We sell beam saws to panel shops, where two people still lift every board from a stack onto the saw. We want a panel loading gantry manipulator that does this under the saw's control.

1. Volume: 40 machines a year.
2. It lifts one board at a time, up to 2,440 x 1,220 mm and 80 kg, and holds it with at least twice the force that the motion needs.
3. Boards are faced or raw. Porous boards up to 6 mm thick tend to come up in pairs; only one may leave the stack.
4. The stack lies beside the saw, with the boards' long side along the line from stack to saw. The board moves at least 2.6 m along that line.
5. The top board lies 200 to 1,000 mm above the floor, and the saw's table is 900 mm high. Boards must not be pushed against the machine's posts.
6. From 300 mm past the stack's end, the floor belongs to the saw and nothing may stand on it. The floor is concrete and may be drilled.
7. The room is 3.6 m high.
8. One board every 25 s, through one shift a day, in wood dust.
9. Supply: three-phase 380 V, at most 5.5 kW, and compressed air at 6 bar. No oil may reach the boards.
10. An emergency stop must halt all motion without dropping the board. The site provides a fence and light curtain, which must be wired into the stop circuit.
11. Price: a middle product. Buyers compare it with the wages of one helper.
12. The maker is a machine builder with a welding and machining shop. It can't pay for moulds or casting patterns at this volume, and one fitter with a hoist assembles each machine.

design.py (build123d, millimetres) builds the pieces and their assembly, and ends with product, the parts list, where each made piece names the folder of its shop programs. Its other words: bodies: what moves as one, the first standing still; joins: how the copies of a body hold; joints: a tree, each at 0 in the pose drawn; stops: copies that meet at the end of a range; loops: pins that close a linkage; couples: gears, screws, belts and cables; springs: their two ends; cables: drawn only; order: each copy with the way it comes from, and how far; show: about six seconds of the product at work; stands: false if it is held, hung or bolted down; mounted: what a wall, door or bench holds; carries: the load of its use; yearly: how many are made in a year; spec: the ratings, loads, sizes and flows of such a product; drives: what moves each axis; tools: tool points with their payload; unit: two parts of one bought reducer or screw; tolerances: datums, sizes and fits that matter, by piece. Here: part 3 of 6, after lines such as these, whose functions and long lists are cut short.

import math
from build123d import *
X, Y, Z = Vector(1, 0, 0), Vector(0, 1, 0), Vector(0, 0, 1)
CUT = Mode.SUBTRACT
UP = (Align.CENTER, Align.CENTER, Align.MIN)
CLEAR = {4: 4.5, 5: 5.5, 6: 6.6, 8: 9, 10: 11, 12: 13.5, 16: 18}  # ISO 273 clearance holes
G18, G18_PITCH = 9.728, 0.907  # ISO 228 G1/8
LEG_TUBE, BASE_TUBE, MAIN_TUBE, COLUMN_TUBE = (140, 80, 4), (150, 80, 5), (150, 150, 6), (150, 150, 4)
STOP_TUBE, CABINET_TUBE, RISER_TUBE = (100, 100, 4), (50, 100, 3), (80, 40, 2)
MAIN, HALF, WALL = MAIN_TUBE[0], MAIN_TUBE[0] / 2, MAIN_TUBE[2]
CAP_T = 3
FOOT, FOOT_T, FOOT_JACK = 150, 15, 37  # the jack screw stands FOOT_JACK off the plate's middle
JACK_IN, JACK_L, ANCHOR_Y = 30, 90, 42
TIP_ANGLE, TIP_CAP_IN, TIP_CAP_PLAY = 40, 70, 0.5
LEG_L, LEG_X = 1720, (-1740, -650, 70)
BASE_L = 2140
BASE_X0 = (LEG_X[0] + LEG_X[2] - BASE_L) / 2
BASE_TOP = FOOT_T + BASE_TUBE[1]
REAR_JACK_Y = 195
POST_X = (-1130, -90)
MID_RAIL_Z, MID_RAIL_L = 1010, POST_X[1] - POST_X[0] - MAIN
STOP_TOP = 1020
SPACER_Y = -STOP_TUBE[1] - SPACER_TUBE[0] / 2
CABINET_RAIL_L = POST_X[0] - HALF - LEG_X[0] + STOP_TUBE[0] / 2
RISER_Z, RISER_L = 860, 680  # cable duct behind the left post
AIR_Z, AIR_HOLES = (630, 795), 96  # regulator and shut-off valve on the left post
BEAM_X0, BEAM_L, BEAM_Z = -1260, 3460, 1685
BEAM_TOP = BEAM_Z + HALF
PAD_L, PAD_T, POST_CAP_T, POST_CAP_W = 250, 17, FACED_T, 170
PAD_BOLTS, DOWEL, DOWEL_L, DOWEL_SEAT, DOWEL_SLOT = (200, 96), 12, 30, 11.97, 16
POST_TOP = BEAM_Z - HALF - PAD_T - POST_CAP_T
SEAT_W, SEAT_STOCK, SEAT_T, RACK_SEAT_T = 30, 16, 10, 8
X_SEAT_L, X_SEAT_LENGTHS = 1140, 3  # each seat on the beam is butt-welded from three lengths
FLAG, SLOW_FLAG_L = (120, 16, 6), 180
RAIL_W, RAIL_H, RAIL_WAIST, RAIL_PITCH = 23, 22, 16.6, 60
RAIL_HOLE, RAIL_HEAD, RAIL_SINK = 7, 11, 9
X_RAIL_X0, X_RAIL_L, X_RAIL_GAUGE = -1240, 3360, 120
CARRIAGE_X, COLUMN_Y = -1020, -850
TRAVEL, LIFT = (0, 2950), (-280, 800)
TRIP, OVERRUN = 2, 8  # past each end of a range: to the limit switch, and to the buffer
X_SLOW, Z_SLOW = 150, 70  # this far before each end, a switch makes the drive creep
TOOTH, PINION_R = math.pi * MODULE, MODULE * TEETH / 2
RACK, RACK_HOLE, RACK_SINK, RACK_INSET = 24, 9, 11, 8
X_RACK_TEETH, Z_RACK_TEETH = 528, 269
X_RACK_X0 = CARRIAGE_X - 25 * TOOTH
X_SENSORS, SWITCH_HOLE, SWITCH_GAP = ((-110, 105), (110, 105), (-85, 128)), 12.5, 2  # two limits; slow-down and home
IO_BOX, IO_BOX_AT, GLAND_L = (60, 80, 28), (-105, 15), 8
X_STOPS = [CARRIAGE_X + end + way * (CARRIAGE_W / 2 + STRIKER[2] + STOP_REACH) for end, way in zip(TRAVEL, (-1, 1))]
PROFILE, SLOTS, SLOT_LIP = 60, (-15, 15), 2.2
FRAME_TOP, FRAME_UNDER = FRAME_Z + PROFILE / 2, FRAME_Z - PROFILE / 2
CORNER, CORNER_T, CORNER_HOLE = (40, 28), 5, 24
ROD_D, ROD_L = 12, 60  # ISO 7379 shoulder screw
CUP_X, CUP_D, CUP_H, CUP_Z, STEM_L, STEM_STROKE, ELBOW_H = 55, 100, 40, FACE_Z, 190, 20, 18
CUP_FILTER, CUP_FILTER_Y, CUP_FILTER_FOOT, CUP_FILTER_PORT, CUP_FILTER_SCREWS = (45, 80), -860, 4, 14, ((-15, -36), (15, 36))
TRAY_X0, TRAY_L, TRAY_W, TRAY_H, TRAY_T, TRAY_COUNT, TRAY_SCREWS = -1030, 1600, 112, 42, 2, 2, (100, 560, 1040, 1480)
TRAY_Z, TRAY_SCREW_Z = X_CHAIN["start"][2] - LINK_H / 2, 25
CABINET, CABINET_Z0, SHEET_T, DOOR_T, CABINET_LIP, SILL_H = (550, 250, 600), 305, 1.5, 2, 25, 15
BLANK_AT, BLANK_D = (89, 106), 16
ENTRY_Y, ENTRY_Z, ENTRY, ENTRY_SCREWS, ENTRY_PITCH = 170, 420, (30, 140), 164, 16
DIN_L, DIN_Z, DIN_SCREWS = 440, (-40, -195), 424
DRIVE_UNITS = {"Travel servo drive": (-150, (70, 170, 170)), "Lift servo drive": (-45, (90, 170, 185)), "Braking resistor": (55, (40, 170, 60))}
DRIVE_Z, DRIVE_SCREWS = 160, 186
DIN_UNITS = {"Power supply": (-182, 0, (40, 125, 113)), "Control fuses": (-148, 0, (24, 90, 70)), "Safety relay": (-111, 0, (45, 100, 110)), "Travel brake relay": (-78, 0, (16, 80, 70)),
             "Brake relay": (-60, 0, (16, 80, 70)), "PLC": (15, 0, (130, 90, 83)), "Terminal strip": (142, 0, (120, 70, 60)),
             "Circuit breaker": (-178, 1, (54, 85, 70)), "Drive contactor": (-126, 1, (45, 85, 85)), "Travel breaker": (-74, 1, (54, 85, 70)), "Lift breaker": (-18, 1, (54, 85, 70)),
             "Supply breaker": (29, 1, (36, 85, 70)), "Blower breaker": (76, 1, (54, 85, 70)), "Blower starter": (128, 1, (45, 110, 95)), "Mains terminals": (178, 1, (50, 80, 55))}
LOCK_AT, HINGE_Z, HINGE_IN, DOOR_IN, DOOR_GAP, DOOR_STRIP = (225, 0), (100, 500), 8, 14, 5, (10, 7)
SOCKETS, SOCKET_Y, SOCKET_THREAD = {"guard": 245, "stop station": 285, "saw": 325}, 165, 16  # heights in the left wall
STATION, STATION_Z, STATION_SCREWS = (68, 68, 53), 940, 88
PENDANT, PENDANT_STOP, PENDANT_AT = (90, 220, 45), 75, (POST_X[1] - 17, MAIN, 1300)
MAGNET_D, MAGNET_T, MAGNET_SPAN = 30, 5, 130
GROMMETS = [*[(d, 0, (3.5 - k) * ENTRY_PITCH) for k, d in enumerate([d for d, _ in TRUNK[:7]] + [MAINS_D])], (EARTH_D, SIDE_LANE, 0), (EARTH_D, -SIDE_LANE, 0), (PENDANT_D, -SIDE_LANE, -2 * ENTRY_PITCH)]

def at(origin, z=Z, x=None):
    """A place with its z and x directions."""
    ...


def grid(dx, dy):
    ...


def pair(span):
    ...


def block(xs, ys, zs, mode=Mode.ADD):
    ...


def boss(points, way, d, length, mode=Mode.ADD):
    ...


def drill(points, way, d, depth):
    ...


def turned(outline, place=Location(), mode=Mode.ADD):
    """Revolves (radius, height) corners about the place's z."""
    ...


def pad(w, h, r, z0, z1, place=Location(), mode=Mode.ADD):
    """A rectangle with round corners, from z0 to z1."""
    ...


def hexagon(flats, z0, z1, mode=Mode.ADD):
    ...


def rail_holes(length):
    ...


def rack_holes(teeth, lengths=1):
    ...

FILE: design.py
def make_cup_filter():
    """The cups' tubes come in at +x and +y, and the clean air leaves at -y."""
    d, high = CUP_FILTER
    with BuildPart() as unit:
        Cylinder(d / 2, high, align=UP)
        fillet(unit.edges().sort_by(Axis.Z)[-1], 5)
        pad(d + 5, 2 * d, 4, 0, CUP_FILTER_FOOT)
        for way in (X, Y, -Y):
            boss([Z * CUP_FILTER_PORT], way, 14, d / 2 + GLAND_L)
            drill([Z * CUP_FILTER_PORT + way * d / 2], way, 8, GLAND_L)
        drill(CUP_FILTER_SCREWS, Z, CLEAR[6], CUP_FILTER_FOOT)
    return unit.part


def make_sheet_sensor():
    with BuildPart() as sensor:
        turned([(0, 0), (9, 0), (9, 88), (12, 88), (12, 100), (0, 100)])
    return sensor.part


def make_hanger_rod():
    """The shoulder's end lies on z = 0."""
    with BuildPart() as rod:
        Cylinder((ROD_D - 0.05) / 2, ROD_L, align=UP)
        boss([(0, 0, ROD_L)], Z, 18, 9)
        boss([(0, 0, 0)], -Z, 10, 16)
        hexagon(6, ROD_L + 4, ROD_L + 9, CUT)
    return rod.part


def make_corner_bracket():
    leg, wide = CORNER
    with BuildPart() as bracket:
        with BuildSketch():
            Polygon((0, 0), (leg, 0), (leg, CORNER_T), (CORNER_T, leg), (0, leg), align=None)
        extrude(amount=wide / 2, both=True)
        block((CORNER_T, leg), (CORNER_T, leg), pair(wide - 6), CUT)
        drill([(CORNER_HOLE, 0, 0)], Y, CLEAR[6], CORNER_T)
        drill([(0, CORNER_HOLE, 0)], X, CLEAR[6], CORNER_T)
    return bracket.part


def make_profile_cap():
    """One peg grips a core hole; a slimmer one keeps the cap square."""
    with BuildPart() as cap:
        pad(PROFILE, PROFILE, 2, 0, 4)
        for s, d in zip(SLOTS, (6.85, 6.1)):
            boss([(s, s, 0)], -Z, d, 8)
    return cap.part


STEM_SLEEVE = (-58, 16)  # its lower end, and 2 below its upper one, from the top of the profile


def make_stem_sleeve():
    with BuildPart() as sleeve:
        boss([(0, 0, STEM_SLEEVE[0])], Z, 26, -STEM_SLEEVE[0])
        hexagon(30, -10, 0)
        Cylinder(20 / 2, STEM_SLEEVE[1] + 2, align=UP)
        Hole(16 / 2)
    return sleeve.part


def make_stem():
    """Hollow, with a G1/4 thread for the cup and a G1/8 for the elbow."""
    with BuildPart() as stem:
        Cylinder(15.9 / 2, STEM_L, align=UP)
        hexagon(21, 0, 12)
        boss([(0, 0, FRAME_TOP + STEM_SLEEVE[1] + 2 - CUP_Z - CUP_H)], Z, 19, 8)
        drill([(0, 0, 0)], Z, 6, STEM_L)
        drill([(0, 0, STEM_L)], -Z, G18, 9)
        drill([(0, 0, 0)], Z, 13.16, 11)
    return stem.part


def make_suction_cup():
    """Its lip lies on z = 0."""
    r = CUP_D / 2
    with BuildPart() as cup:
        with BuildSketch(Plane.XZ):
            with BuildLine():
                Polyline((r - 2, 14), (r - 3, 8), (r, 1.5), (r, 0), (r - 4, 0), (r - 14, 12), (3, 14), (3, CUP_H + 9), (13.16 / 2, CUP_H + 9), (13.16 / 2, CUP_H), (16, CUP_H))
                RadiusArc((16, CUP_H), (r - 2, 14), 34)
            make_face()
        revolve(axis=Axis.Z)
    return cup.part


def make_air_regulator():
    """Filter-regulator and mist separator: the air that is blown onto the sheets carries no oil. The bracket lies on x = 0."""
    with BuildPart() as unit:
        pad(AIR_HOLES + 24, 30, 4, 0, 4, at((0, 0, 0), X))
        block((0, 120), pair(42), pair(40))
        for x in (38, 95):
            turned([(0, -118), (6, -118), (6, -104), (19, -92), (19, -20), (0, -20)], Pos(x, 0))
        boss([(38, 0, 20)], Z, 32, 38)
        boss([(38, -21, 0)], -Y, 38, 18)
        drill([(0, y, 0) for y in pair(AIR_HOLES)], X, CLEAR[6], 4)
    return unit.part


def make_air_valve():
    with BuildPart() as unit:
        block((0, 120), pair(44), pair(48))
        fillet(unit.edges().filter_by(Axis.X), 4)
        pad(AIR_HOLES + 24, 48, 4, 0, 4, at((0, 0, 0), X))
        boss([(78, 0, -24), (98, 0, -24)], -Z, 14, 18)
        drill([(0, y, 0) for y in pair(AIR_HOLES)], X, CLEAR[6], 4)
    return unit.part


# ================================================================ bought: in the cabinet
def make_din_rail():  # EN 60715, 35 x 7.5
    with BuildPart() as rail:
        block(pair(DIN_L), pair(27), (0, 7.5))
        block(pair(DIN_L), pair(35), (6.5, 7.5))
        block(pair(DIN_L), pair(25), (1, 7.5), CUT)
        drill([(x, 0, 0) for x in pair(DIN_SCREWS)], Z, CLEAR[5], 1)
    return rail.part


def din_unit(name):
    """A device whose sprung foot snaps over the lips of the rail."""
    w, h, deep = DIN_UNITS[name][2]
    with BuildPart() as unit:
        block(pair(w), pair(h), (7.5, 0.7 * deep))
        block(pair(w), pair(0.55 * h), (7.5, deep))
        for side in (-1, 1):
            block(pair(w), (side * 16.5, side * 20.5), (7.5, 24), CUT)
            with BuildSketch(Plane.YZ):
                Polygon(*[(side * y, z) for y, z in ((17.5, 24), (17.5, 6.5), (17, 6.5), (17, 5.8), (17.8, 3.5), (19, 3.5), (19, 24))][::side], align=None)
            extrude(amount=min(w, 30) / 2, both=True)
    return unit.part


def drive_unit(name):
    w, h, deep = DRIVE_UNITS[name][1]
    with BuildPart() as unit:
        Box(w, h, deep, align=UP)
        chamfer(unit.edges().group_by(Axis.Z)[-1], 3)
        Box(w, DRIVE_SCREWS + 14, 3, align=UP)
        with Locations(*[(-w / 2, 0, z) for z in range(12, deep // 2, 10)]):
            Box(24, h, 6, mode=CUT)  # heat sink
        drill([(0, y, 0) for y in pair(DRIVE_SCREWS)], Z, CLEAR[5], 3)
    return unit.part


def door_insert(w, h, deep, louvres=0):
    """Snaps into a cut-out of the door, whose outside is z = 0."""
    with BuildPart() as unit:
        pad(w + 16, h + 16, 5, 0, 7)
        pad(w - 0.4, h - 0.4, 2, -deep, 0)
        for side in (-1, 1):
            edge = w / 2 - 0.2
            block((side * (edge - 3), side * w), pair(14), (0, -16), CUT)
            with BuildSketch(Plane.XZ):
                Polygon(*[(side * (edge + x), z) for x, z in ((-1.2, -0.5), (-1.2, -16), (0, -16), (0, -6), (0.7, -DOOR_T), (0, -DOOR_T), (0, -0.5))][::side], align=None)
            extrude(amount=6, both=True)
        if louvres:
            with GridLocations(1, (h - 8) / louvres, 1, louvres):
                Box(w - 12, 6, 2 * deep + 20, mode=CUT)
        else:
            pad(w - 36, h - 46, 1, 6, 7, mode=CUT)
    return unit.part


def make_door_gasket():
    """Stuck round the inside of the door, and drawn before it is squeezed."""
    w, (wide, thick) = CABINET[0] - DOOR_IN - 2 * SHEET_T, DOOR_STRIP
    with BuildPart() as gasket:
        with BuildSketch():
            with Locations((DOOR_IN / 2 - SHEET_T, 0)):
                RectangleRounded(w, CABINET[2], 4)
                Rectangle(w - 2 * wide, CABINET[2] - 2 * wide, mode=CUT)
        extrude(amount=-thick)
    return gasket.part


def make_lock_cam():
    """The tongue's ramps draw the door onto its gasket."""
    grip = DOOR_T + DOOR_GAP + SHEET_T + 0.1
    with BuildPart() as cam:
        boss([(0, 0, -20)], Z, 13.9, 26)
        block((-9, 20), pair(18), (-23, -20))
        block((17, 20), pair(18), (-23, -grip))
        with BuildSketch(Plane.YZ.offset(20)):
            with Locations((0, -grip)):
                Polygon((-9, -4), (9, -4), (9, -3), (2, 0), (-2, 0), (-9, -3), align=None)
        extrude(amount=16)
        block(pair(3), pair(14), (3, 6), CUT)
    return cam.part


def make_lock_body():
    with BuildPart() as lock:
        turned([(7, -19.9), (11, -19.9), (11, 0), (14, 0), (13, 5), (7, 5)])
    return lock.part


def make_cable_entry():
    """The frame that squeezes the grommets; its sealing face lies on z = 0."""
    with BuildPart() as entry:
        pad(ENTRY[0] + 8, ENTRY_SCREWS + 18, 6, 0, 8)
        pad(*ENTRY, 4, 0, 8, mode=CUT)
        pad(ENTRY[0] + 4, ENTRY[1] + 4, 6, 0, 4, mode=CUT)
        drill([(0, y, 0) for y in pair(ENTRY_SCREWS)], Z, CLEAR[6], 8)
    return entry.part


def make_cable_grommets():
    """Drawn as they grip the cables."""
    with BuildPart() as grommets:
        pad(*ENTRY, 4, -SHEET_T - 1, 8)
        pad(ENTRY[0] + 4, ENTRY[1] + 4, 6, 0, 4)  # the rim that is caught between frame and wall
        for d, x, y in GROMMETS:
            with Locations((x, y)):
                Hole(d / 2)
    return grommets.part


def make_blanking_plug():
    with BuildPart() as plug:
        turned([(0, -6), (BLANK_D / 2, -6), (BLANK_D / 2, 0), (BLANK_D / 2 + 3, 0), (BLANK_D / 2 + 2, 2), (0, 2)])
    return plug.part


def make_cable_gland():
    with BuildPart() as gland:
        Cylinder(9, 22, align=UP)
        fillet(gland.edges().sort_by(Axis.Z)[-1], 4)
        hexagon(20, 0, 5)
        boss([(0, 0, 0)], -Z, SOCKET_THREAD, 8)
        Hole(6 / 2)
    return gland.part


def button_case(size, y=0):
    """A case that stands on z = 0, with the collar of a stop button on its lid."""
    w, h, deep = size
    with BuildPart() as case:
        pad(w, h, 8, 0, deep)
        fillet(case.edges().group_by(Axis.Z)[-1], 3)
        with Locations((0, y, deep)):
            add(make_emergency_stop_body())
    return case.part


def make_stop_station():
    with BuildPart() as station:
        add(button_case(STATION))
        pad(20, STATION_SCREWS + 14, 4, 0, 4)
        drill([(0, y, 0) for y in pair(STATION_SCREWS)], Z, CLEAR[4], 4)
        boss([(STATION[0] / 2, 0, STATION[2] / 2)], X, 16, GLAND_L)
    return station.part


def make_magnet():
    with BuildPart() as magnet:
        Cylinder(MAGNET_D / 2, MAGNET_T, align=UP)
        chamfer(magnet.edges().filter_by(GeomType.CIRCLE), 0.15)
    return magnet.part


def make_pendant():
    w, h, deep = PENDANT
    with BuildPart() as pendant:
        add(button_case(PENDANT, PENDANT_STOP))
        pad(w - 20, 55, 2, deep - 1, deep, Pos(0, 15), CUT)  # screen
        with Locations((0, -60, deep)), GridLocations(22, 22, 3, 3):
            Cylinder(7, 3)  # jog, teach and start keys
        boss([(0, -h / 2, deep / 2)], -Y, 16, GLAND_L)
        drill([(0, y, 0) for y in pair(MAGNET_SPAN)], Z, MAGNET_D + 0.1, MAGNET_T)
    return pendant.part


# ================================================================ bought: catalogue units
AIR_CYLINDER_ROUND_BORE = 16  # piston diameter
AIR_CYLINDER_ROUND_STROKE = 50  # stroke
AIR_CYLINDER_ROUND_TUBE = 17.3  # barrel diameter
AIR_CYLINDER_ROUND_D = 20  # end caps' diameter
AIR_CYLINDER_ROUND_CAP = 12  # end caps' length
AIR_CYLINDER_ROUND_BE = 16  # nose thread
AIR_CYLINDER_ROUND_BP = 1.5  # its pitch
AIR_CYLINDER_ROUND_BF = 17  # its length
AIR_CYLINDER_ROUND_ROD = 6  # rod diameter
AIR_CYLINDER_ROUND_WF = 22  # shoulder to the rod's thread, drawn in
AIR_CYLINDER_ROUND_KK = 6  # rod thread
AIR_CYLINDER_ROUND_PITCH = 1  # its pitch
AIR_CYLINDER_ROUND_AM = 16  # its length
AIR_CYLINDER_ROUND_SW = 5  # rod's spanner flats
AIR_CYLINDER_ROUND_PIVOT = 110  # shoulder to the rear pivot, with the stroke
AIR_CYLINDER_ROUND_EW = 12  # rear eye's width
AIR_CYLINDER_ROUND_CD = 6  # rear pivot's hole
AIR_CYLINDER_ROUND_EYE = 8  # rear eye's radius
AIR_CYLINDER_ROUND_PORT = 5  # port thread's outside diameter


def make_air_cylinder_round_body():
    end = AIR_CYLINDER_ROUND_EYE - AIR_CYLINDER_ROUND_PIVOT  # rear cap's face
    with BuildPart() as body:
        with Locations((0, 0, -AIR_CYLINDER_ROUND_CAP / 2), (0, 0, end + AIR_CYLINDER_ROUND_CAP / 2)):
            Cylinder(AIR_CYLINDER_ROUND_D / 2, AIR_CYLINDER_ROUND_CAP)
        chamfer(body.edges(), 0.5)
        with Locations((0, 0, end / 2)):
            Cylinder(AIR_CYLINDER_ROUND_TUBE / 2, -end - AIR_CYLINDER_ROUND_CAP)
        with Locations((0, 0, -AIR_CYLINDER_ROUND_CAP + 1), (0, 0, end + AIR_CYLINDER_ROUND_CAP - 1)):
            Cylinder(AIR_CYLINDER_ROUND_TUBE / 2 + 0.5, 4)  # barrel rolled into the caps
        with Locations((0, 0, AIR_CYLINDER_ROUND_BF / 2)):
            Cylinder(AIR_CYLINDER_ROUND_BE / 2, AIR_CYLINDER_ROUND_BF)
        chamfer(body.edges().group_by(Axis.Z)[-1], AIR_CYLINDER_ROUND_BP * 0.6)
        with Locations((0, 0, end - AIR_CYLINDER_ROUND_EYE / 2)):
            Box(AIR_CYLINDER_ROUND_EW, 2 * AIR_CYLINDER_ROUND_EYE, AIR_CYLINDER_ROUND_EYE)
        with Locations(Location((0, 0, -AIR_CYLINDER_ROUND_PIVOT), (0, 90, 0))):
            Cylinder(AIR_CYLINDER_ROUND_EYE, AIR_CYLINDER_ROUND_EW)
            Cylinder(AIR_CYLINDER_ROUND_CD / 2, 2 * AIR_CYLINDER_ROUND_EW, mode=Mode.SUBTRACT)
        with Locations((0, 0, end / 2)):
            Cylinder(AIR_CYLINDER_ROUND_BORE / 2, -end - 2 * AIR_CYLINDER_ROUND_CAP, mode=Mode.SUBTRACT)
        with Locations((0, 0, AIR_CYLINDER_ROUND_BF - AIR_CYLINDER_ROUND_CAP)):
            Cylinder(AIR_CYLINDER_ROUND_ROD / 2 + 0.1, 2 * AIR_CYLINDER_ROUND_BF, mode=Mode.SUBTRACT)
        with Locations(Location((0, AIR_CYLINDER_ROUND_D / 2, -AIR_CYLINDER_ROUND_CAP / 2), (90, 0, 0)), Location((0, AIR_CYLINDER_ROUND_D / 2, end + AIR_CYLINDER_ROUND_CAP / 2), (90, 0, 0))):
            Cylinder(AIR_CYLINDER_ROUND_PORT / 2, 10, mode=Mode.SUBTRACT)
    return body.part


def make_air_cylinder_round_rod():
    low = AIR_CYLINDER_ROUND_EYE - AIR_CYLINDER_ROUND_PIVOT + AIR_CYLINDER_ROUND_CAP + 0.1
    with BuildPart() as rod:
        with Locations((0, 0, low)):
            Cylinder(AIR_CYLINDER_ROUND_BORE / 2 - 0.1, -AIR_CYLINDER_ROUND_CAP - AIR_CYLINDER_ROUND_STROKE - low - 0.1, align=(Align.CENTER, Align.CENTER, Align.MIN))  # piston
            Cylinder(AIR_CYLINDER_ROUND_ROD / 2, AIR_CYLINDER_ROUND_WF - low, align=(Align.CENTER, Align.CENTER, Align.MIN))
        flat = AIR_CYLINDER_ROUND_WF - AIR_CYLINDER_ROUND_BF - 0.5
        with Locations((AIR_CYLINDER_ROUND_SW, 0, AIR_CYLINDER_ROUND_WF - flat / 2), (-AIR_CYLINDER_ROUND_SW, 0, AIR_CYLINDER_ROUND_WF - flat / 2)):
            Box(AIR_CYLINDER_ROUND_SW, AIR_CYLINDER_ROUND_ROD, flat, mode=Mode.SUBTRACT)  # spanner flats
        with Locations((0, 0, AIR_CYLINDER_ROUND_WF + AIR_CYLINDER_ROUND_AM / 2)):
            Cylinder(AIR_CYLINDER_ROUND_KK / 2, AIR_CYLINDER_ROUND_AM)
        chamfer(rod.edges().group_by(Axis.Z)[-1], AIR_CYLINDER_ROUND_PITCH * 0.6)
    return rod.part


EMERGENCY_STOP_D = 22  # threaded body in the hole
EMERGENCY_STOP_COLLAR = 29.5  # collar diameter
EMERGENCY_STOP_COLLAR_H = 11  # collar height
EMERGENCY_STOP_HEAD = 40  # mushroom head diameter
EMERGENCY_STOP_HEAD_H = 19  # head height
EMERGENCY_STOP_RISE = 39  # head's top above the panel, without a key
EMERGENCY_STOP_TRAVEL = 5  # travel to the latch
EMERGENCY_STOP_PANEL = 2  # panel thickness that it is drawn for
EMERGENCY_STOP_MAX_PANEL = 5  # thickest panel
EMERGENCY_STOP_NUT = 29  # fixing ring diameter
EMERGENCY_STOP_NUT_H = 6  # fixing ring height
EMERGENCY_STOP_DEEP = 47  # depth behind the panel's front, without solder tabs
EMERGENCY_STOP_BLOCK_W = 10  # width of one contact block
EMERGENCY_STOP_BLOCK_L = 38  # length of the contact blocks
EMERGENCY_STOP_BLOCKS = 2  # contact blocks side by side
EMERGENCY_STOP_SCREW = 5.5  # head of a terminal screw, turned from behind (0: solder tabs)


def make_emergency_stop_body():
    with BuildPart() as body:
        Cylinder(EMERGENCY_STOP_COLLAR / 2, EMERGENCY_STOP_COLLAR_H, align=(Align.CENTER, Align.CENTER, Align.MIN))
        fillet(body.edges().group_by(Axis.Z)[-1], 1.2)
        Cylinder(EMERGENCY_STOP_D / 2, EMERGENCY_STOP_MAX_PANEL + EMERGENCY_STOP_NUT_H + 2, rotation=(180, 0, 0), align=(Align.CENTER, Align.CENTER, Align.MIN))
        with Locations((0, 0, EMERGENCY_STOP_COLLAR_H)):
            Cylinder(0.41 * EMERGENCY_STOP_D + 0.15, 2 * EMERGENCY_STOP_TRAVEL + 2, mode=Mode.SUBTRACT)  # the head's stem slides here
    return body.part


def make_emergency_stop_head():
    with BuildPart() as head:
        with Locations((0, 0, EMERGENCY_STOP_RISE - EMERGENCY_STOP_HEAD_H / 2)):
            Cylinder(EMERGENCY_STOP_HEAD / 2, EMERGENCY_STOP_HEAD_H)
        fillet(head.edges().group_by(Axis.Z)[-1], 0.5 * EMERGENCY_STOP_HEAD_H)
        fillet(head.edges().group_by(Axis.Z)[0], 1.5)
        with Locations((0, 0, EMERGENCY_STOP_COLLAR_H - 0.8)):
            Cylinder(0.41 * EMERGENCY_STOP_D, EMERGENCY_STOP_RISE - EMERGENCY_STOP_COLLAR_H - 2, align=(Align.CENTER, Align.CENTER, Align.MIN))
        with BuildSketch(Plane.XY.offset(EMERGENCY_STOP_RISE)):  # arrows that show the way to turn
            for a in (0, 120, 240):
                SlotArc(CenterArc((0, 0), 0.19 * EMERGENCY_STOP_HEAD, a, 60), 0.035 * EMERGENCY_STOP_HEAD)
                with Locations(Location((0.19 * EMERGENCY_STOP_HEAD * math.cos(math.radians(a)), 0.19 * EMERGENCY_STOP_HEAD * math.sin(math.radians(a)), 0), (0, 0, a + 30))):
                    RegularPolygon(0.07 * EMERGENCY_STOP_HEAD, 3)
        extrude(amount=-0.7, mode=Mode.SUBTRACT)
    return head.part


def make_emergency_stop_nut():
    with BuildPart() as nut:
        with Locations((0, 0, -EMERGENCY_STOP_PANEL - EMERGENCY_STOP_NUT_H / 2)):
            Cylinder(EMERGENCY_STOP_NUT / 2, EMERGENCY_STOP_NUT_H)
            with PolarLocations(EMERGENCY_STOP_NUT / 2, 12):
                Cylinder(0.05 * EMERGENCY_STOP_NUT, EMERGENCY_STOP_NUT_H, mode=Mode.SUBTRACT)
            Cylinder(EMERGENCY_STOP_D / 2, EMERGENCY_STOP_NUT_H, mode=Mode.SUBTRACT)
    return nut.part


def make_emergency_stop_contacts():
    top = -EMERGENCY_STOP_MAX_PANEL - EMERGENCY_STOP_NUT_H - 2
    with BuildPart() as contacts:
        with Locations((0, 0, top - 3)):
            Box(EMERGENCY_STOP_COLLAR, EMERGENCY_STOP_COLLAR, 6)  # coupling on the body's end
        fillet(contacts.edges().filter_by(Axis.Z), 2)
        with Locations((0, 0, (top - 6 - EMERGENCY_STOP_DEEP) / 2)):
            with GridLocations(EMERGENCY_STOP_BLOCK_W, 0, EMERGENCY_STOP_BLOCKS, 1):
                Box(EMERGENCY_STOP_BLOCK_W - 0.3, EMERGENCY_STOP_BLOCK_L, EMERGENCY_STOP_DEEP + top - 6)
        with GridLocations(EMERGENCY_STOP_BLOCK_W, EMERGENCY_STOP_BLOCK_L, EMERGENCY_STOP_BLOCKS, 2):
            with Locations((0, 0, 8 - EMERGENCY_STOP_DEEP)):
                Box(4.5, 12, 4.5, mode=Mode.SUBTRACT)  # the wire goes in at the block's end
        with GridLocations(EMERGENCY_STOP_BLOCK_W, EMERGENCY_STOP_BLOCK_L - 10, EMERGENCY_STOP_BLOCKS, 2):
            with Locations((0, 0, -EMERGENCY_STOP_DEEP)):
                Cylinder(EMERGENCY_STOP_SCREW / 2 + 0.5, 6, mode=Mode.SUBTRACT)
            with Locations((0, 0, 2.2 - EMERGENCY_STOP_DEEP)):
                Cylinder(EMERGENCY_STOP_SCREW / 2, 2.4)  # terminal screw, sunk
            with Locations((0, 0, 1 - EMERGENCY_STOP_DEEP)):
                Box(EMERGENCY_STOP_SCREW, 1, 1.6, mode=Mode.SUBTRACT)
    return contacts.part


ROTARY_CAM_SWITCH_A = 64  # front plate, square
ROTARY_CAM_SWITCH_PLATE = 6  # front plate thickness
ROTARY_CAM_SWITCH_E = 48  # fixing holes apart, both ways
ROTARY_CAM_SWITCH_SCREW = 4  # fixing screw
ROTARY_CAM_SWITCH_CENTRE = 12  # panel hole for the shaft
ROTARY_CAM_SWITCH_PANEL = 2  # panel thickness that it is drawn for
ROTARY_CAM_SWITCH_B = 58  # switch body, square
ROTARY_CAM_SWITCH_BASE = 22  # depth of the indexing part behind the panel
ROTARY_CAM_SWITCH_STAGE = 12.8  # depth of one contact stage
ROTARY_CAM_SWITCH_STAGES = 2  # stages, two contacts each
ROTARY_CAM_SWITCH_GRIP = 44  # knob's grip length
ROTARY_CAM_SWITCH_KNOB_D = 38  # knob's disc
ROTARY_CAM_SWITCH_KNOB_H = 26  # knob height above the plate
ROTARY_CAM_SWITCH_ANGLES = [0, 60]  # knob angles of the positions, clockwise from the top
ROTARY_CAM_SWITCH_SHACKLE = (0, -13, 22)  # switched off, a padlock goes through the knob and an eye on the plate here
ROTARY_CAM_SWITCH_SHACKLE_D = 8  # their holes

def make_rotary_cam_switch_plate():
    with BuildPart() as plate:
        with Locations((0, 0, ROTARY_CAM_SWITCH_PLATE / 2)):
            Box(ROTARY_CAM_SWITCH_A, ROTARY_CAM_SWITCH_A, ROTARY_CAM_SWITCH_PLATE)
        fillet(plate.edges().filter_by(Axis.Z), 3)
        fillet(plate.edges().group_by(Axis.Z)[-1], 1)
        with Locations((0, 0, ROTARY_CAM_SWITCH_PLATE)):
            Cylinder(ROTARY_CAM_SWITCH_KNOB_D / 2 + 0.5, 3, mode=Mode.SUBTRACT)  # the knob's seat
            for a in ROTARY_CAM_SWITCH_ANGLES:  # a mark for each position
                with Locations(Location((0, 0, 0), (0, 0, -a))):
                    with Locations((0, ROTARY_CAM_SWITCH_KNOB_D / 2 + 2.8, 0)):
                        Box(1, 3, 0.8, mode=Mode.SUBTRACT)
        Cylinder(ROTARY_CAM_SWITCH_CENTRE / 2 - 1, 4 * ROTARY_CAM_SWITCH_PLATE, mode=Mode.SUBTRACT)
        with GridLocations(ROTARY_CAM_SWITCH_E, ROTARY_CAM_SWITCH_E, 2, 2):
            Cylinder(ROTARY_CAM_SWITCH_SCREW / 2 + 0.1, 4 * ROTARY_CAM_SWITCH_PLATE, mode=Mode.SUBTRACT)
            with Locations((0, 0, ROTARY_CAM_SWITCH_PLATE)):
                Cylinder(ROTARY_CAM_SWITCH_SCREW + 0.1, 5, mode=Mode.SUBTRACT)
        _, y, z = ROTARY_CAM_SWITCH_SHACKLE
        block((ROTARY_CAM_SWITCH_GRIP / 2 + 1, ROTARY_CAM_SWITCH_GRIP / 2 + 7), (y - 6.5, y + 6.5), (ROTARY_CAM_SWITCH_PLATE, z + 7))
        drill([ROTARY_CAM_SWITCH_SHACKLE], X, ROTARY_CAM_SWITCH_SHACKLE_D, ROTARY_CAM_SWITCH_A)
    return plate.part


def make_rotary_cam_switch_body():
    with BuildPart() as body:
        with Locations((0, 0, -ROTARY_CAM_SWITCH_PANEL - ROTARY_CAM_SWITCH_BASE / 2)):
            Box(ROTARY_CAM_SWITCH_B, ROTARY_CAM_SWITCH_B, ROTARY_CAM_SWITCH_BASE)
        fillet(body.edges().filter_by(Axis.Z), 4)
        for k in range(ROTARY_CAM_SWITCH_STAGES):
            z = -ROTARY_CAM_SWITCH_PANEL - ROTARY_CAM_SWITCH_BASE - k * ROTARY_CAM_SWITCH_STAGE
            with BuildSketch(Plane.XY.offset(z)):
                RectangleRounded(ROTARY_CAM_SWITCH_B - 3, ROTARY_CAM_SWITCH_B - 3, 2)
            extrude(amount=-0.6)
            with BuildSketch(Plane.XY.offset(z - 0.6)):
                RectangleRounded(ROTARY_CAM_SWITCH_B, ROTARY_CAM_SWITCH_B - 3, 2)
            extrude(amount=0.6 - ROTARY_CAM_SWITCH_STAGE)
            with Locations(*[(x * ROTARY_CAM_SWITCH_B / 2, y * ROTARY_CAM_SWITCH_B / 4, z - ROTARY_CAM_SWITCH_STAGE / 2) for x in (-1, 1) for y in (-1, 1)]):
                Box(9, 0.2 * ROTARY_CAM_SWITCH_B, ROTARY_CAM_SWITCH_STAGE - 2.6, mode=Mode.SUBTRACT)  # room for the wires
        with BuildSketch(Plane.XY.offset(-ROTARY_CAM_SWITCH_PANEL - ROTARY_CAM_SWITCH_BASE - ROTARY_CAM_SWITCH_STAGES * ROTARY_CAM_SWITCH_STAGE)):
            RectangleRounded(ROTARY_CAM_SWITCH_B - 6, ROTARY_CAM_SWITCH_B - 6, 3)
        extrude(amount=-2)
        with Locations((0, 0, -ROTARY_CAM_SWITCH_PANEL)):
            Cylinder(ROTARY_CAM_SWITCH_CENTRE / 2 - 2, 2 * ROTARY_CAM_SWITCH_PLATE + 1, mode=Mode.SUBTRACT)  # the shaft's socket
            with GridLocations(ROTARY_CAM_SWITCH_E, ROTARY_CAM_SWITCH_E, 2, 2):
                Cylinder(ROTARY_CAM_SWITCH_SCREW / 2 + 0.03, 24, mode=Mode.SUBTRACT)  # threads for the fixing screws, 12 deep
    return body.part


def make_rotary_cam_switch_knob():
    with BuildPart() as knob:
        with Locations((0, 0, ROTARY_CAM_SWITCH_PLATE + 1)):
            Cylinder(ROTARY_CAM_SWITCH_KNOB_D / 2, 4.6)
        with BuildSketch(Plane.XY.offset(ROTARY_CAM_SWITCH_PLATE + 3)):
            SlotOverall(ROTARY_CAM_SWITCH_GRIP, 0.27 * ROTARY_CAM_SWITCH_KNOB_D, rotation=90)
        extrude(amount=ROTARY_CAM_SWITCH_KNOB_H - 3, taper=3)
        fillet(knob.edges().group_by(Axis.Z)[-1], 1)
        with Locations((0, 0.3 * ROTARY_CAM_SWITCH_GRIP, ROTARY_CAM_SWITCH_PLATE + ROTARY_CAM_SWITCH_KNOB_H)):
            Box(1.2, 0.3 * ROTARY_CAM_SWITCH_GRIP, 0.8, mode=Mode.SUBTRACT)  # pointer line
        with Locations((0, 0, -ROTARY_CAM_SWITCH_PANEL / 2)):
            Cylinder(ROTARY_CAM_SWITCH_CENTRE / 2 - 2.1, 2 * ROTARY_CAM_SWITCH_PLATE + ROTARY_CAM_SWITCH_PANEL)  # shaft into the switch
        with Locations(at(ROTARY_CAM_SWITCH_SHACKLE, X)):
            Hole(ROTARY_CAM_SWITCH_SHACKLE_D / 2)
    return knob.part


WELD_ON_HINGE_L = 60  # length
WELD_ON_HINGE_D = 12  # barrel diameter
WELD_ON_HINGE_PIN = 7  # pin diameter
WELD_ON_HINGE_LIFT = 22  # height that the door lifts to come off
WELD_ON_HINGE_RING = 1  # thickness of the brass ring between the halves


def weld_on_hinge_helper(side):
    """Half a barrel with its rounded end; side -1 is the lower half."""
    long = (WELD_ON_HINGE_L - WELD_ON_HINGE_RING) / 2
    with BuildPart() as half:
        with Locations(Location((0, side * (WELD_ON_HINGE_L - long) / 2, WELD_ON_HINGE_D / 2), (90, 0, 0))):
            Cylinder(WELD_ON_HINGE_D / 2, long)
        fillet(half.edges().filter_by(GeomType.CIRCLE).sort_by(lambda e: side * e.center().Y)[-1], WELD_ON_HINGE_D * 0.36)
    return half.part


def make_weld_on_hinge_lower_half():
    with BuildPart() as half:
        add(weld_on_hinge_helper(-1))
        with Locations(Location((0, (WELD_ON_HINGE_LIFT - WELD_ON_HINGE_RING) / 2, WELD_ON_HINGE_D / 2), (90, 0, 0))):
            Cylinder(WELD_ON_HINGE_PIN / 2, WELD_ON_HINGE_LIFT + WELD_ON_HINGE_RING)
        chamfer(half.edges().filter_by(GeomType.CIRCLE).sort_by(Axis.Y)[-1], WELD_ON_HINGE_PIN * 0.15)
    return half.part


def make_weld_on_hinge_upper_half():
    with BuildPart() as half:
        add(weld_on_hinge_helper(1))
        with Locations(Location((0, WELD_ON_HINGE_LIFT / 2, WELD_ON_HINGE_D / 2), (90, 0, 0))):
            Cylinder(WELD_ON_HINGE_PIN / 2 + 0.1, WELD_ON_HINGE_LIFT + 2, mode=Mode.SUBTRACT)
    return half.part


def make_weld_on_hinge_ring():
    with BuildPart() as ring:
        with Locations(Location((0, 0, WELD_ON_HINGE_D / 2), (90, 0, 0))):
            Cylinder(WELD_ON_HINGE_D / 2, WELD_ON_HINGE_RING - 0.04)
            Cylinder(WELD_ON_HINGE_PIN / 2 + 0.1, WELD_ON_HINGE_RING, mode=Mode.SUBTRACT)
    return ring.part


GREASE_NIPPLE_D = 6  # thread, major diameter
GREASE_NIPPLE_DEEP = 5.5  # length of the thread
GREASE_NIPPLE_AF = 7  # hexagon, across flats
GREASE_NIPPLE_BODY = 3  # height of the hexagon
GREASE_NIPPLE_ANGLE = 0  # the head's lean from the thread's axis
GREASE_NIPPLE_Z = 3  # height at which the head's axis leaves the thread's
GREASE_NIPPLE_OUT = 0  # along the head's axis to its foot
GREASE_NIPPLE_HEAD = 6.5  # diameter of the head's bead, which the coupler grips


def make_grease_nipple_nipple():
    lean = math.radians(GREASE_NIPPLE_ANGLE)
    along = (math.sin(lean), 0, math.cos(lean))
    with BuildPart() as nipple:
        Cylinder(GREASE_NIPPLE_D / 2, GREASE_NIPPLE_DEEP, align=(Align.CENTER, Align.CENTER, Align.MAX))
        chamfer(nipple.edges().group_by(Axis.Z)[0], 0.6)
        with BuildSketch():
            RegularPolygon(GREASE_NIPPLE_AF / 2, 6, major_radius=False, rotation=30)  # a flat faces +x
        extrude(amount=GREASE_NIPPLE_BODY)
        with BuildSketch(Plane(origin=(0, 0, GREASE_NIPPLE_Z), x_dir=(along[2], 0, -along[0]), z_dir=(0, -1, 0))):  # half the head
            f = GREASE_NIPPLE_OUT
            Polygon((0, 0), (3, 0), (3, f), (2.45, f + 1.4), (2.45, f + 2.8), (GREASE_NIPPLE_HEAD / 2, f + 3.8), (GREASE_NIPPLE_HEAD / 2, f + 4.9), (1.6, f + 7.5), (0, f + 7.5), align=None)
        revolve(axis=Axis((0, 0, GREASE_NIPPLE_Z), along))
        with Locations(Plane(origin=(0, 0, GREASE_NIPPLE_Z), x_dir=(along[2], 0, -along[0]), z_dir=along).offset(GREASE_NIPPLE_OUT + 7.5)):
            Cylinder(1, 1, mode=Mode.SUBTRACT)
            with Locations((0, 0, -0.9)):
                Sphere(0.9)  # the ball that closes it
        with Locations((0, 0, -GREASE_NIPPLE_DEEP)):
            Cylinder(1.25, GREASE_NIPPLE_DEEP + GREASE_NIPPLE_Z, align=(Align.CENTER, Align.CENTER, Align.MIN), mode=Mode.SUBTRACT)
    return nipple.part


ANGLED_NIPPLE_D = 6  # thread, major diameter
ANGLED_NIPPLE_DEEP = 5.5  # length of the thread
ANGLED_NIPPLE_AF = 9  # hexagon, across flats
ANGLED_NIPPLE_BODY = 12.5  # height of the hexagon
ANGLED_NIPPLE_ANGLE = 90  # the head's lean from the thread's axis
ANGLED_NIPPLE_Z = 8.0  # height at which the head's axis leaves the thread's
ANGLED_NIPPLE_OUT = 4.5  # along the head's axis to its foot
ANGLED_NIPPLE_HEAD = 6.5  # diameter of the head's bead, which the coupler grips


def make_angled_nipple_nipple():
    lean = math.radians(ANGLED_NIPPLE_ANGLE)
    along = (math.sin(lean), 0, math.cos(lean))
    with BuildPart() as nipple:
        Cylinder(ANGLED_NIPPLE_D / 2, ANGLED_NIPPLE_DEEP, align=(Align.CENTER, Align.CENTER, Align.MAX))
        chamfer(nipple.edges().group_by(Axis.Z)[0], 0.6)
        with BuildSketch():
            RegularPolygon(ANGLED_NIPPLE_AF / 2, 6, major_radius=False, rotation=30)  # a flat faces +x
        extrude(amount=ANGLED_NIPPLE_BODY)
        with BuildSketch(Plane(origin=(0, 0, ANGLED_NIPPLE_Z), x_dir=(along[2], 0, -along[0]), z_dir=(0, -1, 0))):  # half the head
            f = ANGLED_NIPPLE_OUT
            Polygon((0, 0), (3, 0), (3, f), (2.45, f + 1.4), (2.45, f + 2.8), (ANGLED_NIPPLE_HEAD / 2, f + 3.8), (ANGLED_NIPPLE_HEAD / 2, f + 4.9), (1.6, f + 7.5), (0, f + 7.5), align=None)
        revolve(axis=Axis((0, 0, ANGLED_NIPPLE_Z), along))
        with Locations(Plane(origin=(0, 0, ANGLED_NIPPLE_Z), x_dir=(along[2], 0, -along[0]), z_dir=along).offset(ANGLED_NIPPLE_OUT + 7.5)):
            Cylinder(1, 1, mode=Mode.SUBTRACT)
            with Locations((0, 0, -0.9)):
                Sphere(0.9)  # the ball that closes it
        with Locations((0, 0, -ANGLED_NIPPLE_DEEP)):
            Cylinder(1.25, ANGLED_NIPPLE_DEEP + ANGLED_NIPPLE_Z, align=(Align.CENTER, Align.CENTER, Align.MIN), mode=Mode.SUBTRACT)
    return nipple.part


CIRCULAR_CONNECTOR_SPOTS = [(-1.206, 2.472), (-2.684, 0.599), (-2.141, -1.725), (0.014, -2.75), (2.159, -1.704), (2.678, 0.625), (1.181, 2.484), (0, 0)]  # contacts' places, x and y
CIRCULAR_CONNECTOR_PIND = 0.8  # pin diameter of the plug
CIRCULAR_CONNECTOR_KEYS = [90]  # keyways round the insert, only indicated
CIRCULAR_CONNECTOR_RIBS = []  # ribs round the insert in place of keyways (B), only indicated
CIRCULAR_CONNECTOR_KEYW = 0.9  # width of keyway or rib, only indicated
CIRCULAR_CONNECTOR_MATE = 12  # inner thread, which takes the screw of a cable plug with pins, pitch 1 mm
CIRCULAR_CONNECTOR_CORE = 8.4  # insert diameter
CIRCULAR_CONNECTOR_DEEP = 9  # depth of the room for the plug
CIRCULAR_CONNECTOR_THREAD = 16  # thread in the panel
CIRCULAR_CONNECTOR_FACE = 4  # front end above the seat
CIRCULAR_CONNECTOR_TAIL = 15  # housing behind the seat
CIRCULAR_CONNECTOR_CUP = 4  # length of the solder ends
CIRCULAR_CONNECTOR_L = 23  # length overall
CIRCULAR_CONNECTOR_FLANGE = 20  # flange diameter
CIRCULAR_CONNECTOR_FZ = 0  # where the flange begins
CIRCULAR_CONNECTOR_FT = 4  # flange thickness
CIRCULAR_CONNECTOR_NUT = 19  # nut across flats
CIRCULAR_CONNECTOR_NZ = -5  # where the nut begins
CIRCULAR_CONNECTOR_NUTT = 3  # nut thickness


def make_circular_connector_shell():
    with BuildPart() as shell:
        with Locations((0, 0, -CIRCULAR_CONNECTOR_TAIL)):
            Cylinder(CIRCULAR_CONNECTOR_THREAD / 2, CIRCULAR_CONNECTOR_TAIL + CIRCULAR_CONNECTOR_FACE, align=(Align.CENTER, Align.CENTER, Align.MIN))
        with Locations((0, 0, CIRCULAR_CONNECTOR_FZ)):
            Cylinder(CIRCULAR_CONNECTOR_FLANGE / 2, CIRCULAR_CONNECTOR_FT, align=(Align.CENTER, Align.CENTER, Align.MIN))
        chamfer(shell.faces().sort_by(Axis.Z)[-1].edges(), 0.4)
        Cylinder(CIRCULAR_CONNECTOR_MATE / 2, 3 * CIRCULAR_CONNECTOR_L, mode=Mode.SUBTRACT)
    return shell.part


def make_circular_connector_insert():
    with BuildPart() as insert:
        with Locations((0, 0, -CIRCULAR_CONNECTOR_TAIL)):
            Cylinder(CIRCULAR_CONNECTOR_MATE / 2 - 0.03, CIRCULAR_CONNECTOR_TAIL + CIRCULAR_CONNECTOR_FACE - CIRCULAR_CONNECTOR_DEEP, align=(Align.CENTER, Align.CENTER, Align.MIN))
            Cylinder(CIRCULAR_CONNECTOR_CORE / 2, CIRCULAR_CONNECTOR_TAIL + CIRCULAR_CONNECTOR_FACE - 0.5, align=(Align.CENTER, Align.CENTER, Align.MIN))
        for turn in CIRCULAR_CONNECTOR_KEYS:  # keyways of the coding
            with Locations(Location((0, 0, CIRCULAR_CONNECTOR_FACE), (0, 0, turn)) * Location((CIRCULAR_CONNECTOR_CORE / 2, 0, 0))):
                Box(0.7, CIRCULAR_CONNECTOR_KEYW, 2 * CIRCULAR_CONNECTOR_DEEP, mode=Mode.SUBTRACT)
        for turn in CIRCULAR_CONNECTOR_RIBS:  # coding B has a rib instead, so that no A plug enters
            with Locations(Location((0, 0, CIRCULAR_CONNECTOR_FACE - 0.5 - CIRCULAR_CONNECTOR_DEEP / 2), (0, 0, turn)) * Location((CIRCULAR_CONNECTOR_CORE / 2, 0, 0))):
                Box(1.2, CIRCULAR_CONNECTOR_KEYW, CIRCULAR_CONNECTOR_DEEP)
        with Locations(*CIRCULAR_CONNECTOR_SPOTS):
            Cylinder(CIRCULAR_CONNECTOR_PIND / 2 + 0.23, 3 * CIRCULAR_CONNECTOR_L, mode=Mode.SUBTRACT)
    return insert.part


def make_circular_connector_contacts():
    with BuildPart() as contacts:
        with BuildSketch(Plane.XY.offset(-CIRCULAR_CONNECTOR_TAIL - CIRCULAR_CONNECTOR_CUP)):
            with Locations(*CIRCULAR_CONNECTOR_SPOTS):
                Circle(CIRCULAR_CONNECTOR_PIND / 2 + 0.2)
        extrude(amount=CIRCULAR_CONNECTOR_L - 0.8)
        for z, depth in ((CIRCULAR_CONNECTOR_FACE - 0.8, -CIRCULAR_CONNECTOR_DEEP), (-CIRCULAR_CONNECTOR_TAIL - CIRCULAR_CONNECTOR_CUP, CIRCULAR_CONNECTOR_CUP - 0.8)):  # for the plug's pins, and for the solder
            with BuildSketch(Plane.XY.offset(z)):
                with Locations(*CIRCULAR_CONNECTOR_SPOTS):
                    Circle(CIRCULAR_CONNECTOR_PIND / 2 + 0.02)
            extrude(amount=depth, mode=Mode.SUBTRACT)
    return contacts.part


def make_circular_connector_nut():
    with BuildPart() as nut:
        with BuildSketch(Plane.XY.offset(CIRCULAR_CONNECTOR_NZ)):
            RegularPolygon(CIRCULAR_CONNECTOR_NUT / 2, 6, major_radius=False)
            Circle(CIRCULAR_CONNECTOR_THREAD / 2 + 0.04, mode=Mode.SUBTRACT)
        extrude(amount=CIRCULAR_CONNECTOR_NUTT)
    return nut.part


WELD_STUD_M = 6  # thread, major diameter
WELD_STUD_PITCH = 1  # thread pitch
WELD_STUD_L = 16  # length from the sheet, flange included
WELD_STUD_FLANGE = 7.5  # flange diameter
WELD_STUD_H = 1  # flange thickness, 0.7 to 1.4


def make_weld_stud_stud():
    up = (Align.CENTER, Align.CENTER, Align.MIN)
    with BuildPart() as stud:
        Cylinder(WELD_STUD_FLANGE / 2, WELD_STUD_H, align=up)
        chamfer(stud.edges().group_by(Axis.Z)[-1], 0.25 * WELD_STUD_H)
        Cylinder(WELD_STUD_M / 2 - 0.33 * WELD_STUD_PITCH, 2, align=up)  # plain neck, where the rolled thread runs out
        with Locations((0, 0, 2)):
            Cylinder(WELD_STUD_M / 2, WELD_STUD_L - 2, align=up)  # the thread, at its major diameter
        chamfer(stud.edges().group_by(Axis.Z)[-1], 0.6 * WELD_STUD_PITCH)
    return stud.part


RING_TERMINAL_BARE_HOLE = 6.4  # hole in the palm
RING_TERMINAL_BARE_B = 10  # palm width
RING_TERMINAL_BARE_T = 1.7  # palm thickness
RING_TERMINAL_BARE_L = 23  # length overall
RING_TERMINAL_BARE_TUBE = 5.5  # tube diameter
RING_TERMINAL_BARE_INNER = 3.8  # tube bore
RING_TERMINAL_BARE_BARREL = 8  # tube length for the crimp


def make_ring_terminal_bare_lug():
    end = RING_TERMINAL_BARE_L - RING_TERMINAL_BARE_B / 2
    with BuildPart() as lug:
        with BuildSketch():
            Circle(RING_TERMINAL_BARE_B / 2)
            with Locations((RING_TERMINAL_BARE_B / 4, 0)):
                Rectangle(RING_TERMINAL_BARE_B / 2 + 0.2, RING_TERMINAL_BARE_B)
            Circle(RING_TERMINAL_BARE_HOLE / 2, mode=Mode.SUBTRACT)
        extrude(amount=RING_TERMINAL_BARE_T)
        with BuildSketch(Plane.YZ.offset(RING_TERMINAL_BARE_B / 2)):  # the flat palm opens into the tube
            with Locations((0, RING_TERMINAL_BARE_T / 2)):
                RectangleRounded(RING_TERMINAL_BARE_B, RING_TERMINAL_BARE_T, 0.2 * RING_TERMINAL_BARE_T)
        with BuildSketch(Plane.YZ.offset(end - RING_TERMINAL_BARE_BARREL)):
            with Locations((0, RING_TERMINAL_BARE_TUBE / 2)):
                RectangleRounded(RING_TERMINAL_BARE_TUBE, RING_TERMINAL_BARE_TUBE, RING_TERMINAL_BARE_TUBE / 2 - 0.02)  # as good as round
        loft()
        with BuildSketch(Plane.YZ.offset(end - RING_TERMINAL_BARE_BARREL)):
            with Locations((0, RING_TERMINAL_BARE_TUBE / 2)):
                Circle(RING_TERMINAL_BARE_TUBE / 2)
        extrude(amount=RING_TERMINAL_BARE_BARREL)
        with BuildSketch(Plane.YZ.offset(end)):
            with Locations((0, RING_TERMINAL_BARE_TUBE / 2)):
                Circle(RING_TERMINAL_BARE_INNER / 2)
        extrude(amount=-RING_TERMINAL_BARE_BARREL, mode=Mode.SUBTRACT)
        with Locations((end - RING_TERMINAL_BARE_BARREL + 1.3, 0, RING_TERMINAL_BARE_TUBE)):
            Cylinder(0.8, RING_TERMINAL_BARE_TUBE, mode=Mode.SUBTRACT)  # to see that the wire is home
    return lug.part


SPRING_WASHER_OD = 9.9  # outer diameter, greatest
SPRING_WASHER_S = 1.6  # thickness, pressed flat
SPRING_WASHER_B = 1.6  # width of the section


def make_spring_washer_washer():
    with BuildPart() as washer:
        Cylinder(SPRING_WASHER_OD / 2, SPRING_WASHER_S, align=(Align.CENTER, Align.CENTER, Align.MIN))
        Cylinder(SPRING_WASHER_OD / 2 - SPRING_WASHER_B, 3 * SPRING_WASHER_S, mode=Mode.SUBTRACT)
        with Locations(Location((SPRING_WASHER_OD / 2, 0, SPRING_WASHER_S / 2), (30, 0, 0))):  # the slanting split
            Box(SPRING_WASHER_OD / 2, 0.12 * SPRING_WASHER_B + 0.1, 4 * SPRING_WASHER_S, mode=Mode.SUBTRACT)
    return washer.part


def shaft_seal(bore, outside, w):  # DIN 3760 A
    """The air side lies on z = 0; the lip and its garter spring face the oil. Lip and case are drawn at their free sizes."""
    r, h = bore / 2, (outside - bore) / 2
    case = [(0.93, 0), (1.02, 0.1), (1.02, 0.9), (0.93, 1), (0.76, 1), (0.72, 0.95), (0.72, 0.28)]
    lip = [(0.3, 0.28), (0.25, 0.42), (0.3, 0.56), (0.3, 0.76), (0.36, 0.8), (0.36, 0.88), (0.3, 0.95), (0.23, 0.95), (-0.12, 0.72), (0.205, 0.28), (0.22, 0)]
    with BuildPart() as seal:
        with BuildSketch(Plane.XZ):
            with BuildLine():
                Polyline(*[(r + a * h, b * w) for a, b in case], *[(r + a * w, b * w) for a, b in lip], close=True)
            make_face()
            with Locations((r + 0.34 * w, 0.66 * w)):
                Circle(0.07 * w)
        revolve(axis=Axis.Z)
    return seal.part


# ================================================================ where every copy stands, and on which body
PLACES, BODIES = {}, {"frame": []}


def put(name, body, *places):
    for place in places:
        PLACES.setdefault(name, []).append(place)
        BODIES.setdefault(body, []).append(f"{name}-{len(PLACES[name])}")


def up(z):
    return Pos(0, 0, z)


def over(place, points, z=0):
    return [place * Pos(x, y, z) for x, y in points]


def into_slot(screw, t, *places):
    """A screw through a piece of thickness t into a slot nut; each place lies on the profile, x along the slot."""
    put(screw, "column", *[p * up(t) for p in places])
    put("Slot nut", "column", *[p * up(-SLOT_LIP) for p in places])


FLIP = Rot(180, 0, 0)

# ---- Stand
FEET = [at((x, JACK_IN - LEG_L, 0), Z, -Y) for x in LEG_X] + [at((BASE_X0 + JACK_IN, HALF, 0), Z, -X), at((BASE_X0 + BASE_L - JACK_IN, HALF, 0)), at((LEG_X[1], REAR_JACK_Y, 0), Z, Y)]
put("Foot plate", "frame", *FEET)
put("Jack screw", "frame", *[p * up(JACK_L) for p in FEET])
put("Jack nut", "frame", *[p * up(FOOT_T + wall) for p, wall in zip(FEET, [LEG_TUBE[2]] * 3 + [BASE_TUBE[2]] * 2 + [0])])
put("Base rail", "frame", at((BASE_X0, HALF, BASE_TOP - BASE_TUBE[1] / 2)))
put("Leg", "frame", *[at((x, 0, BASE_TOP - LEG_TUBE[1] / 2), Z, -Y) for x in LEG_X])
for name, feet, tube in (("Leg cap", FEET[:3], LEG_TUBE), ("Base rail cap", FEET[3:5], BASE_TUBE)):
    put(name, "frame", *[p * at((JACK_IN - TIP_CAP_IN - CAP_T, 0, FOOT_T + tube[2]), X) for p in feet])
put("Left post", "frame", at((POST_X[0], HALF, BASE_TOP), Y, Z))
put("Right post", "frame", at((POST_X[1], HALF, BASE_TOP), Y, Z))
put("Middle rail", "frame", at((POST_X[0] + HALF, HALF, MID_RAIL_Z)))
put("Stack stop", "frame", *[at((x, -STOP_TUBE[1] / 2, BASE_TOP), Y, Z) for x in LEG_X])
put("Stack stop cap", "frame", *[at((x, -STOP_TUBE[1] / 2, STOP_TOP - CAP_T)) for x in LEG_X])
put("Stop spacer", "frame", *[at((x, SPACER_Y, BASE_TOP), X, Z) for x in LEG_X])
put("Stop spacer cap", "frame", *[at((x, SPACER_Y, STOP_TOP - CAP_T), Z, Y) for x in LEG_X])
CABINET_RAIL_AT = at((POST_X[0] - HALF, CABINET_TUBE[0] / 2, STOP_TOP - CAP_T - CABINET_TUBE[1] / 2), Z, -X)
put("Cabinet rail", "frame", CABINET_RAIL_AT)
put("Cabinet rail cap", "frame", CABINET_RAIL_AT * at((CABINET_RAIL_L, 0, 0), X))
put("Cable riser", "frame", at((POST_X[0], ENTRY_Y, RISER_Z), Y, Z))
POST_TOPS = [at((x, HALF, POST_TOP), Z, way) for x, way in zip(POST_X, (-X, X))]
put("Post cap", "frame", *POST_TOPS)
put("Beam dowel", "frame", *[p * Pos(PAD_BOLTS[0] / 2, 0) for p in POST_TOPS])
put("Beam washer", "frame", *[q for p in POST_TOPS for q in over(p * FLIP, grid(*PAD_BOLTS))])
put("Beam screw", "frame", *[p * up(3) for p in PLACES["Beam washer"]])
AIR_AT = [at((POST_X[0] + HALF, HALF, z)) for z in AIR_Z]
put("Air regulator", "frame", AIR_AT[0])
put("Air shut-off valve", "frame", AIR_AT[1])
put("Air unit screw", "frame", *[p * at((4, y, 0), X) for p in AIR_AT for y in pair(AIR_HOLES)])

# ---- Beam
put("Beam", "frame", at((BEAM_X0, HALF, BEAM_Z)))
put("Beam pad", "frame", *[at((x, HALF, POST_TOP + POST_CAP_T)) for x in POST_X])
put("End plate", "frame", at((BEAM_X0, HALF, BEAM_Z), -X), at((BEAM_X0 + BEAM_L, HALF, BEAM_Z), X))
for k in range(X_SEAT_LENGTHS):
    put("Travel rail seat", "frame", *[at((X_RAIL_X0 + n * X_SEAT_L, 0, BEAM_Z), -Y, way) * Pos(0, (X_RAIL_GAUGE - RAIL_W) / 2) for n, way in ((k + 1, -X), (k, X))])
    put("Travel rack seat", "frame", at((X_RACK_X0 + k * TOOTH * X_RACK_TEETH / X_SEAT_LENGTHS, RACK_INSET, BEAM_TOP)))
for (x, y), end, way in zip(X_SENSORS, TRAVEL, (-1, 1)):
    put("Switch flag", "frame", at((CARRIAGE_X + x + end + way * (TRIP + FLAG[0] / 2), y, BEAM_TOP)))
    put("Slow-down flag", "frame", at((CARRIAGE_X + X_SENSORS[2][0] + end + way * (SLOW_FLAG_L / 2 - X_SLOW), X_SENSORS[2][1], BEAM_TOP)))
put("Travel rail", "frame", *[at((X_RAIL_X0, -SEAT_T, BEAM_Z + z), -Y) for z in pair(X_RAIL_GAUGE)])
put("Travel rail screw", "frame", *[p * Pos(x, 0, RAIL_H - RAIL_SINK) for p in PLACES["Travel rail"] for x in rail_holes(X_RAIL_L)])
put("Rail hole plug", "frame", *[p * up(RAIL_SINK - 2.5) for p in PLACES["Travel rail screw"]])
put("Travel rack", "frame", at((X_RACK_X0, RACK_INSET, BEAM_TOP + RACK_SEAT_T)))
put("Travel rack screw", "frame", *[PLACES["Travel rack"][0] * Pos(x, RACK_HOLE, RACK - RACK_SINK) for x in rack_holes(X_RACK_TEETH, X_SEAT_LENGTHS)])
put("Chain tray", "frame", *[at((TRAY_X0 + k * TRAY_L, MAIN, TRAY_Z), X) for k in range(TRAY_COUNT)])
put("Tray screw", "frame", *[p * at((TRAY_T, -TRAY_SCREW_Z, z), X) for p in PLACES["Chain tray"] for z in TRAY_SCREWS])
put("Stop pad", "frame", *[at((x, 0, BEAM_Z), -Y, way) for x, way in zip(X_STOPS, (X, -X))])
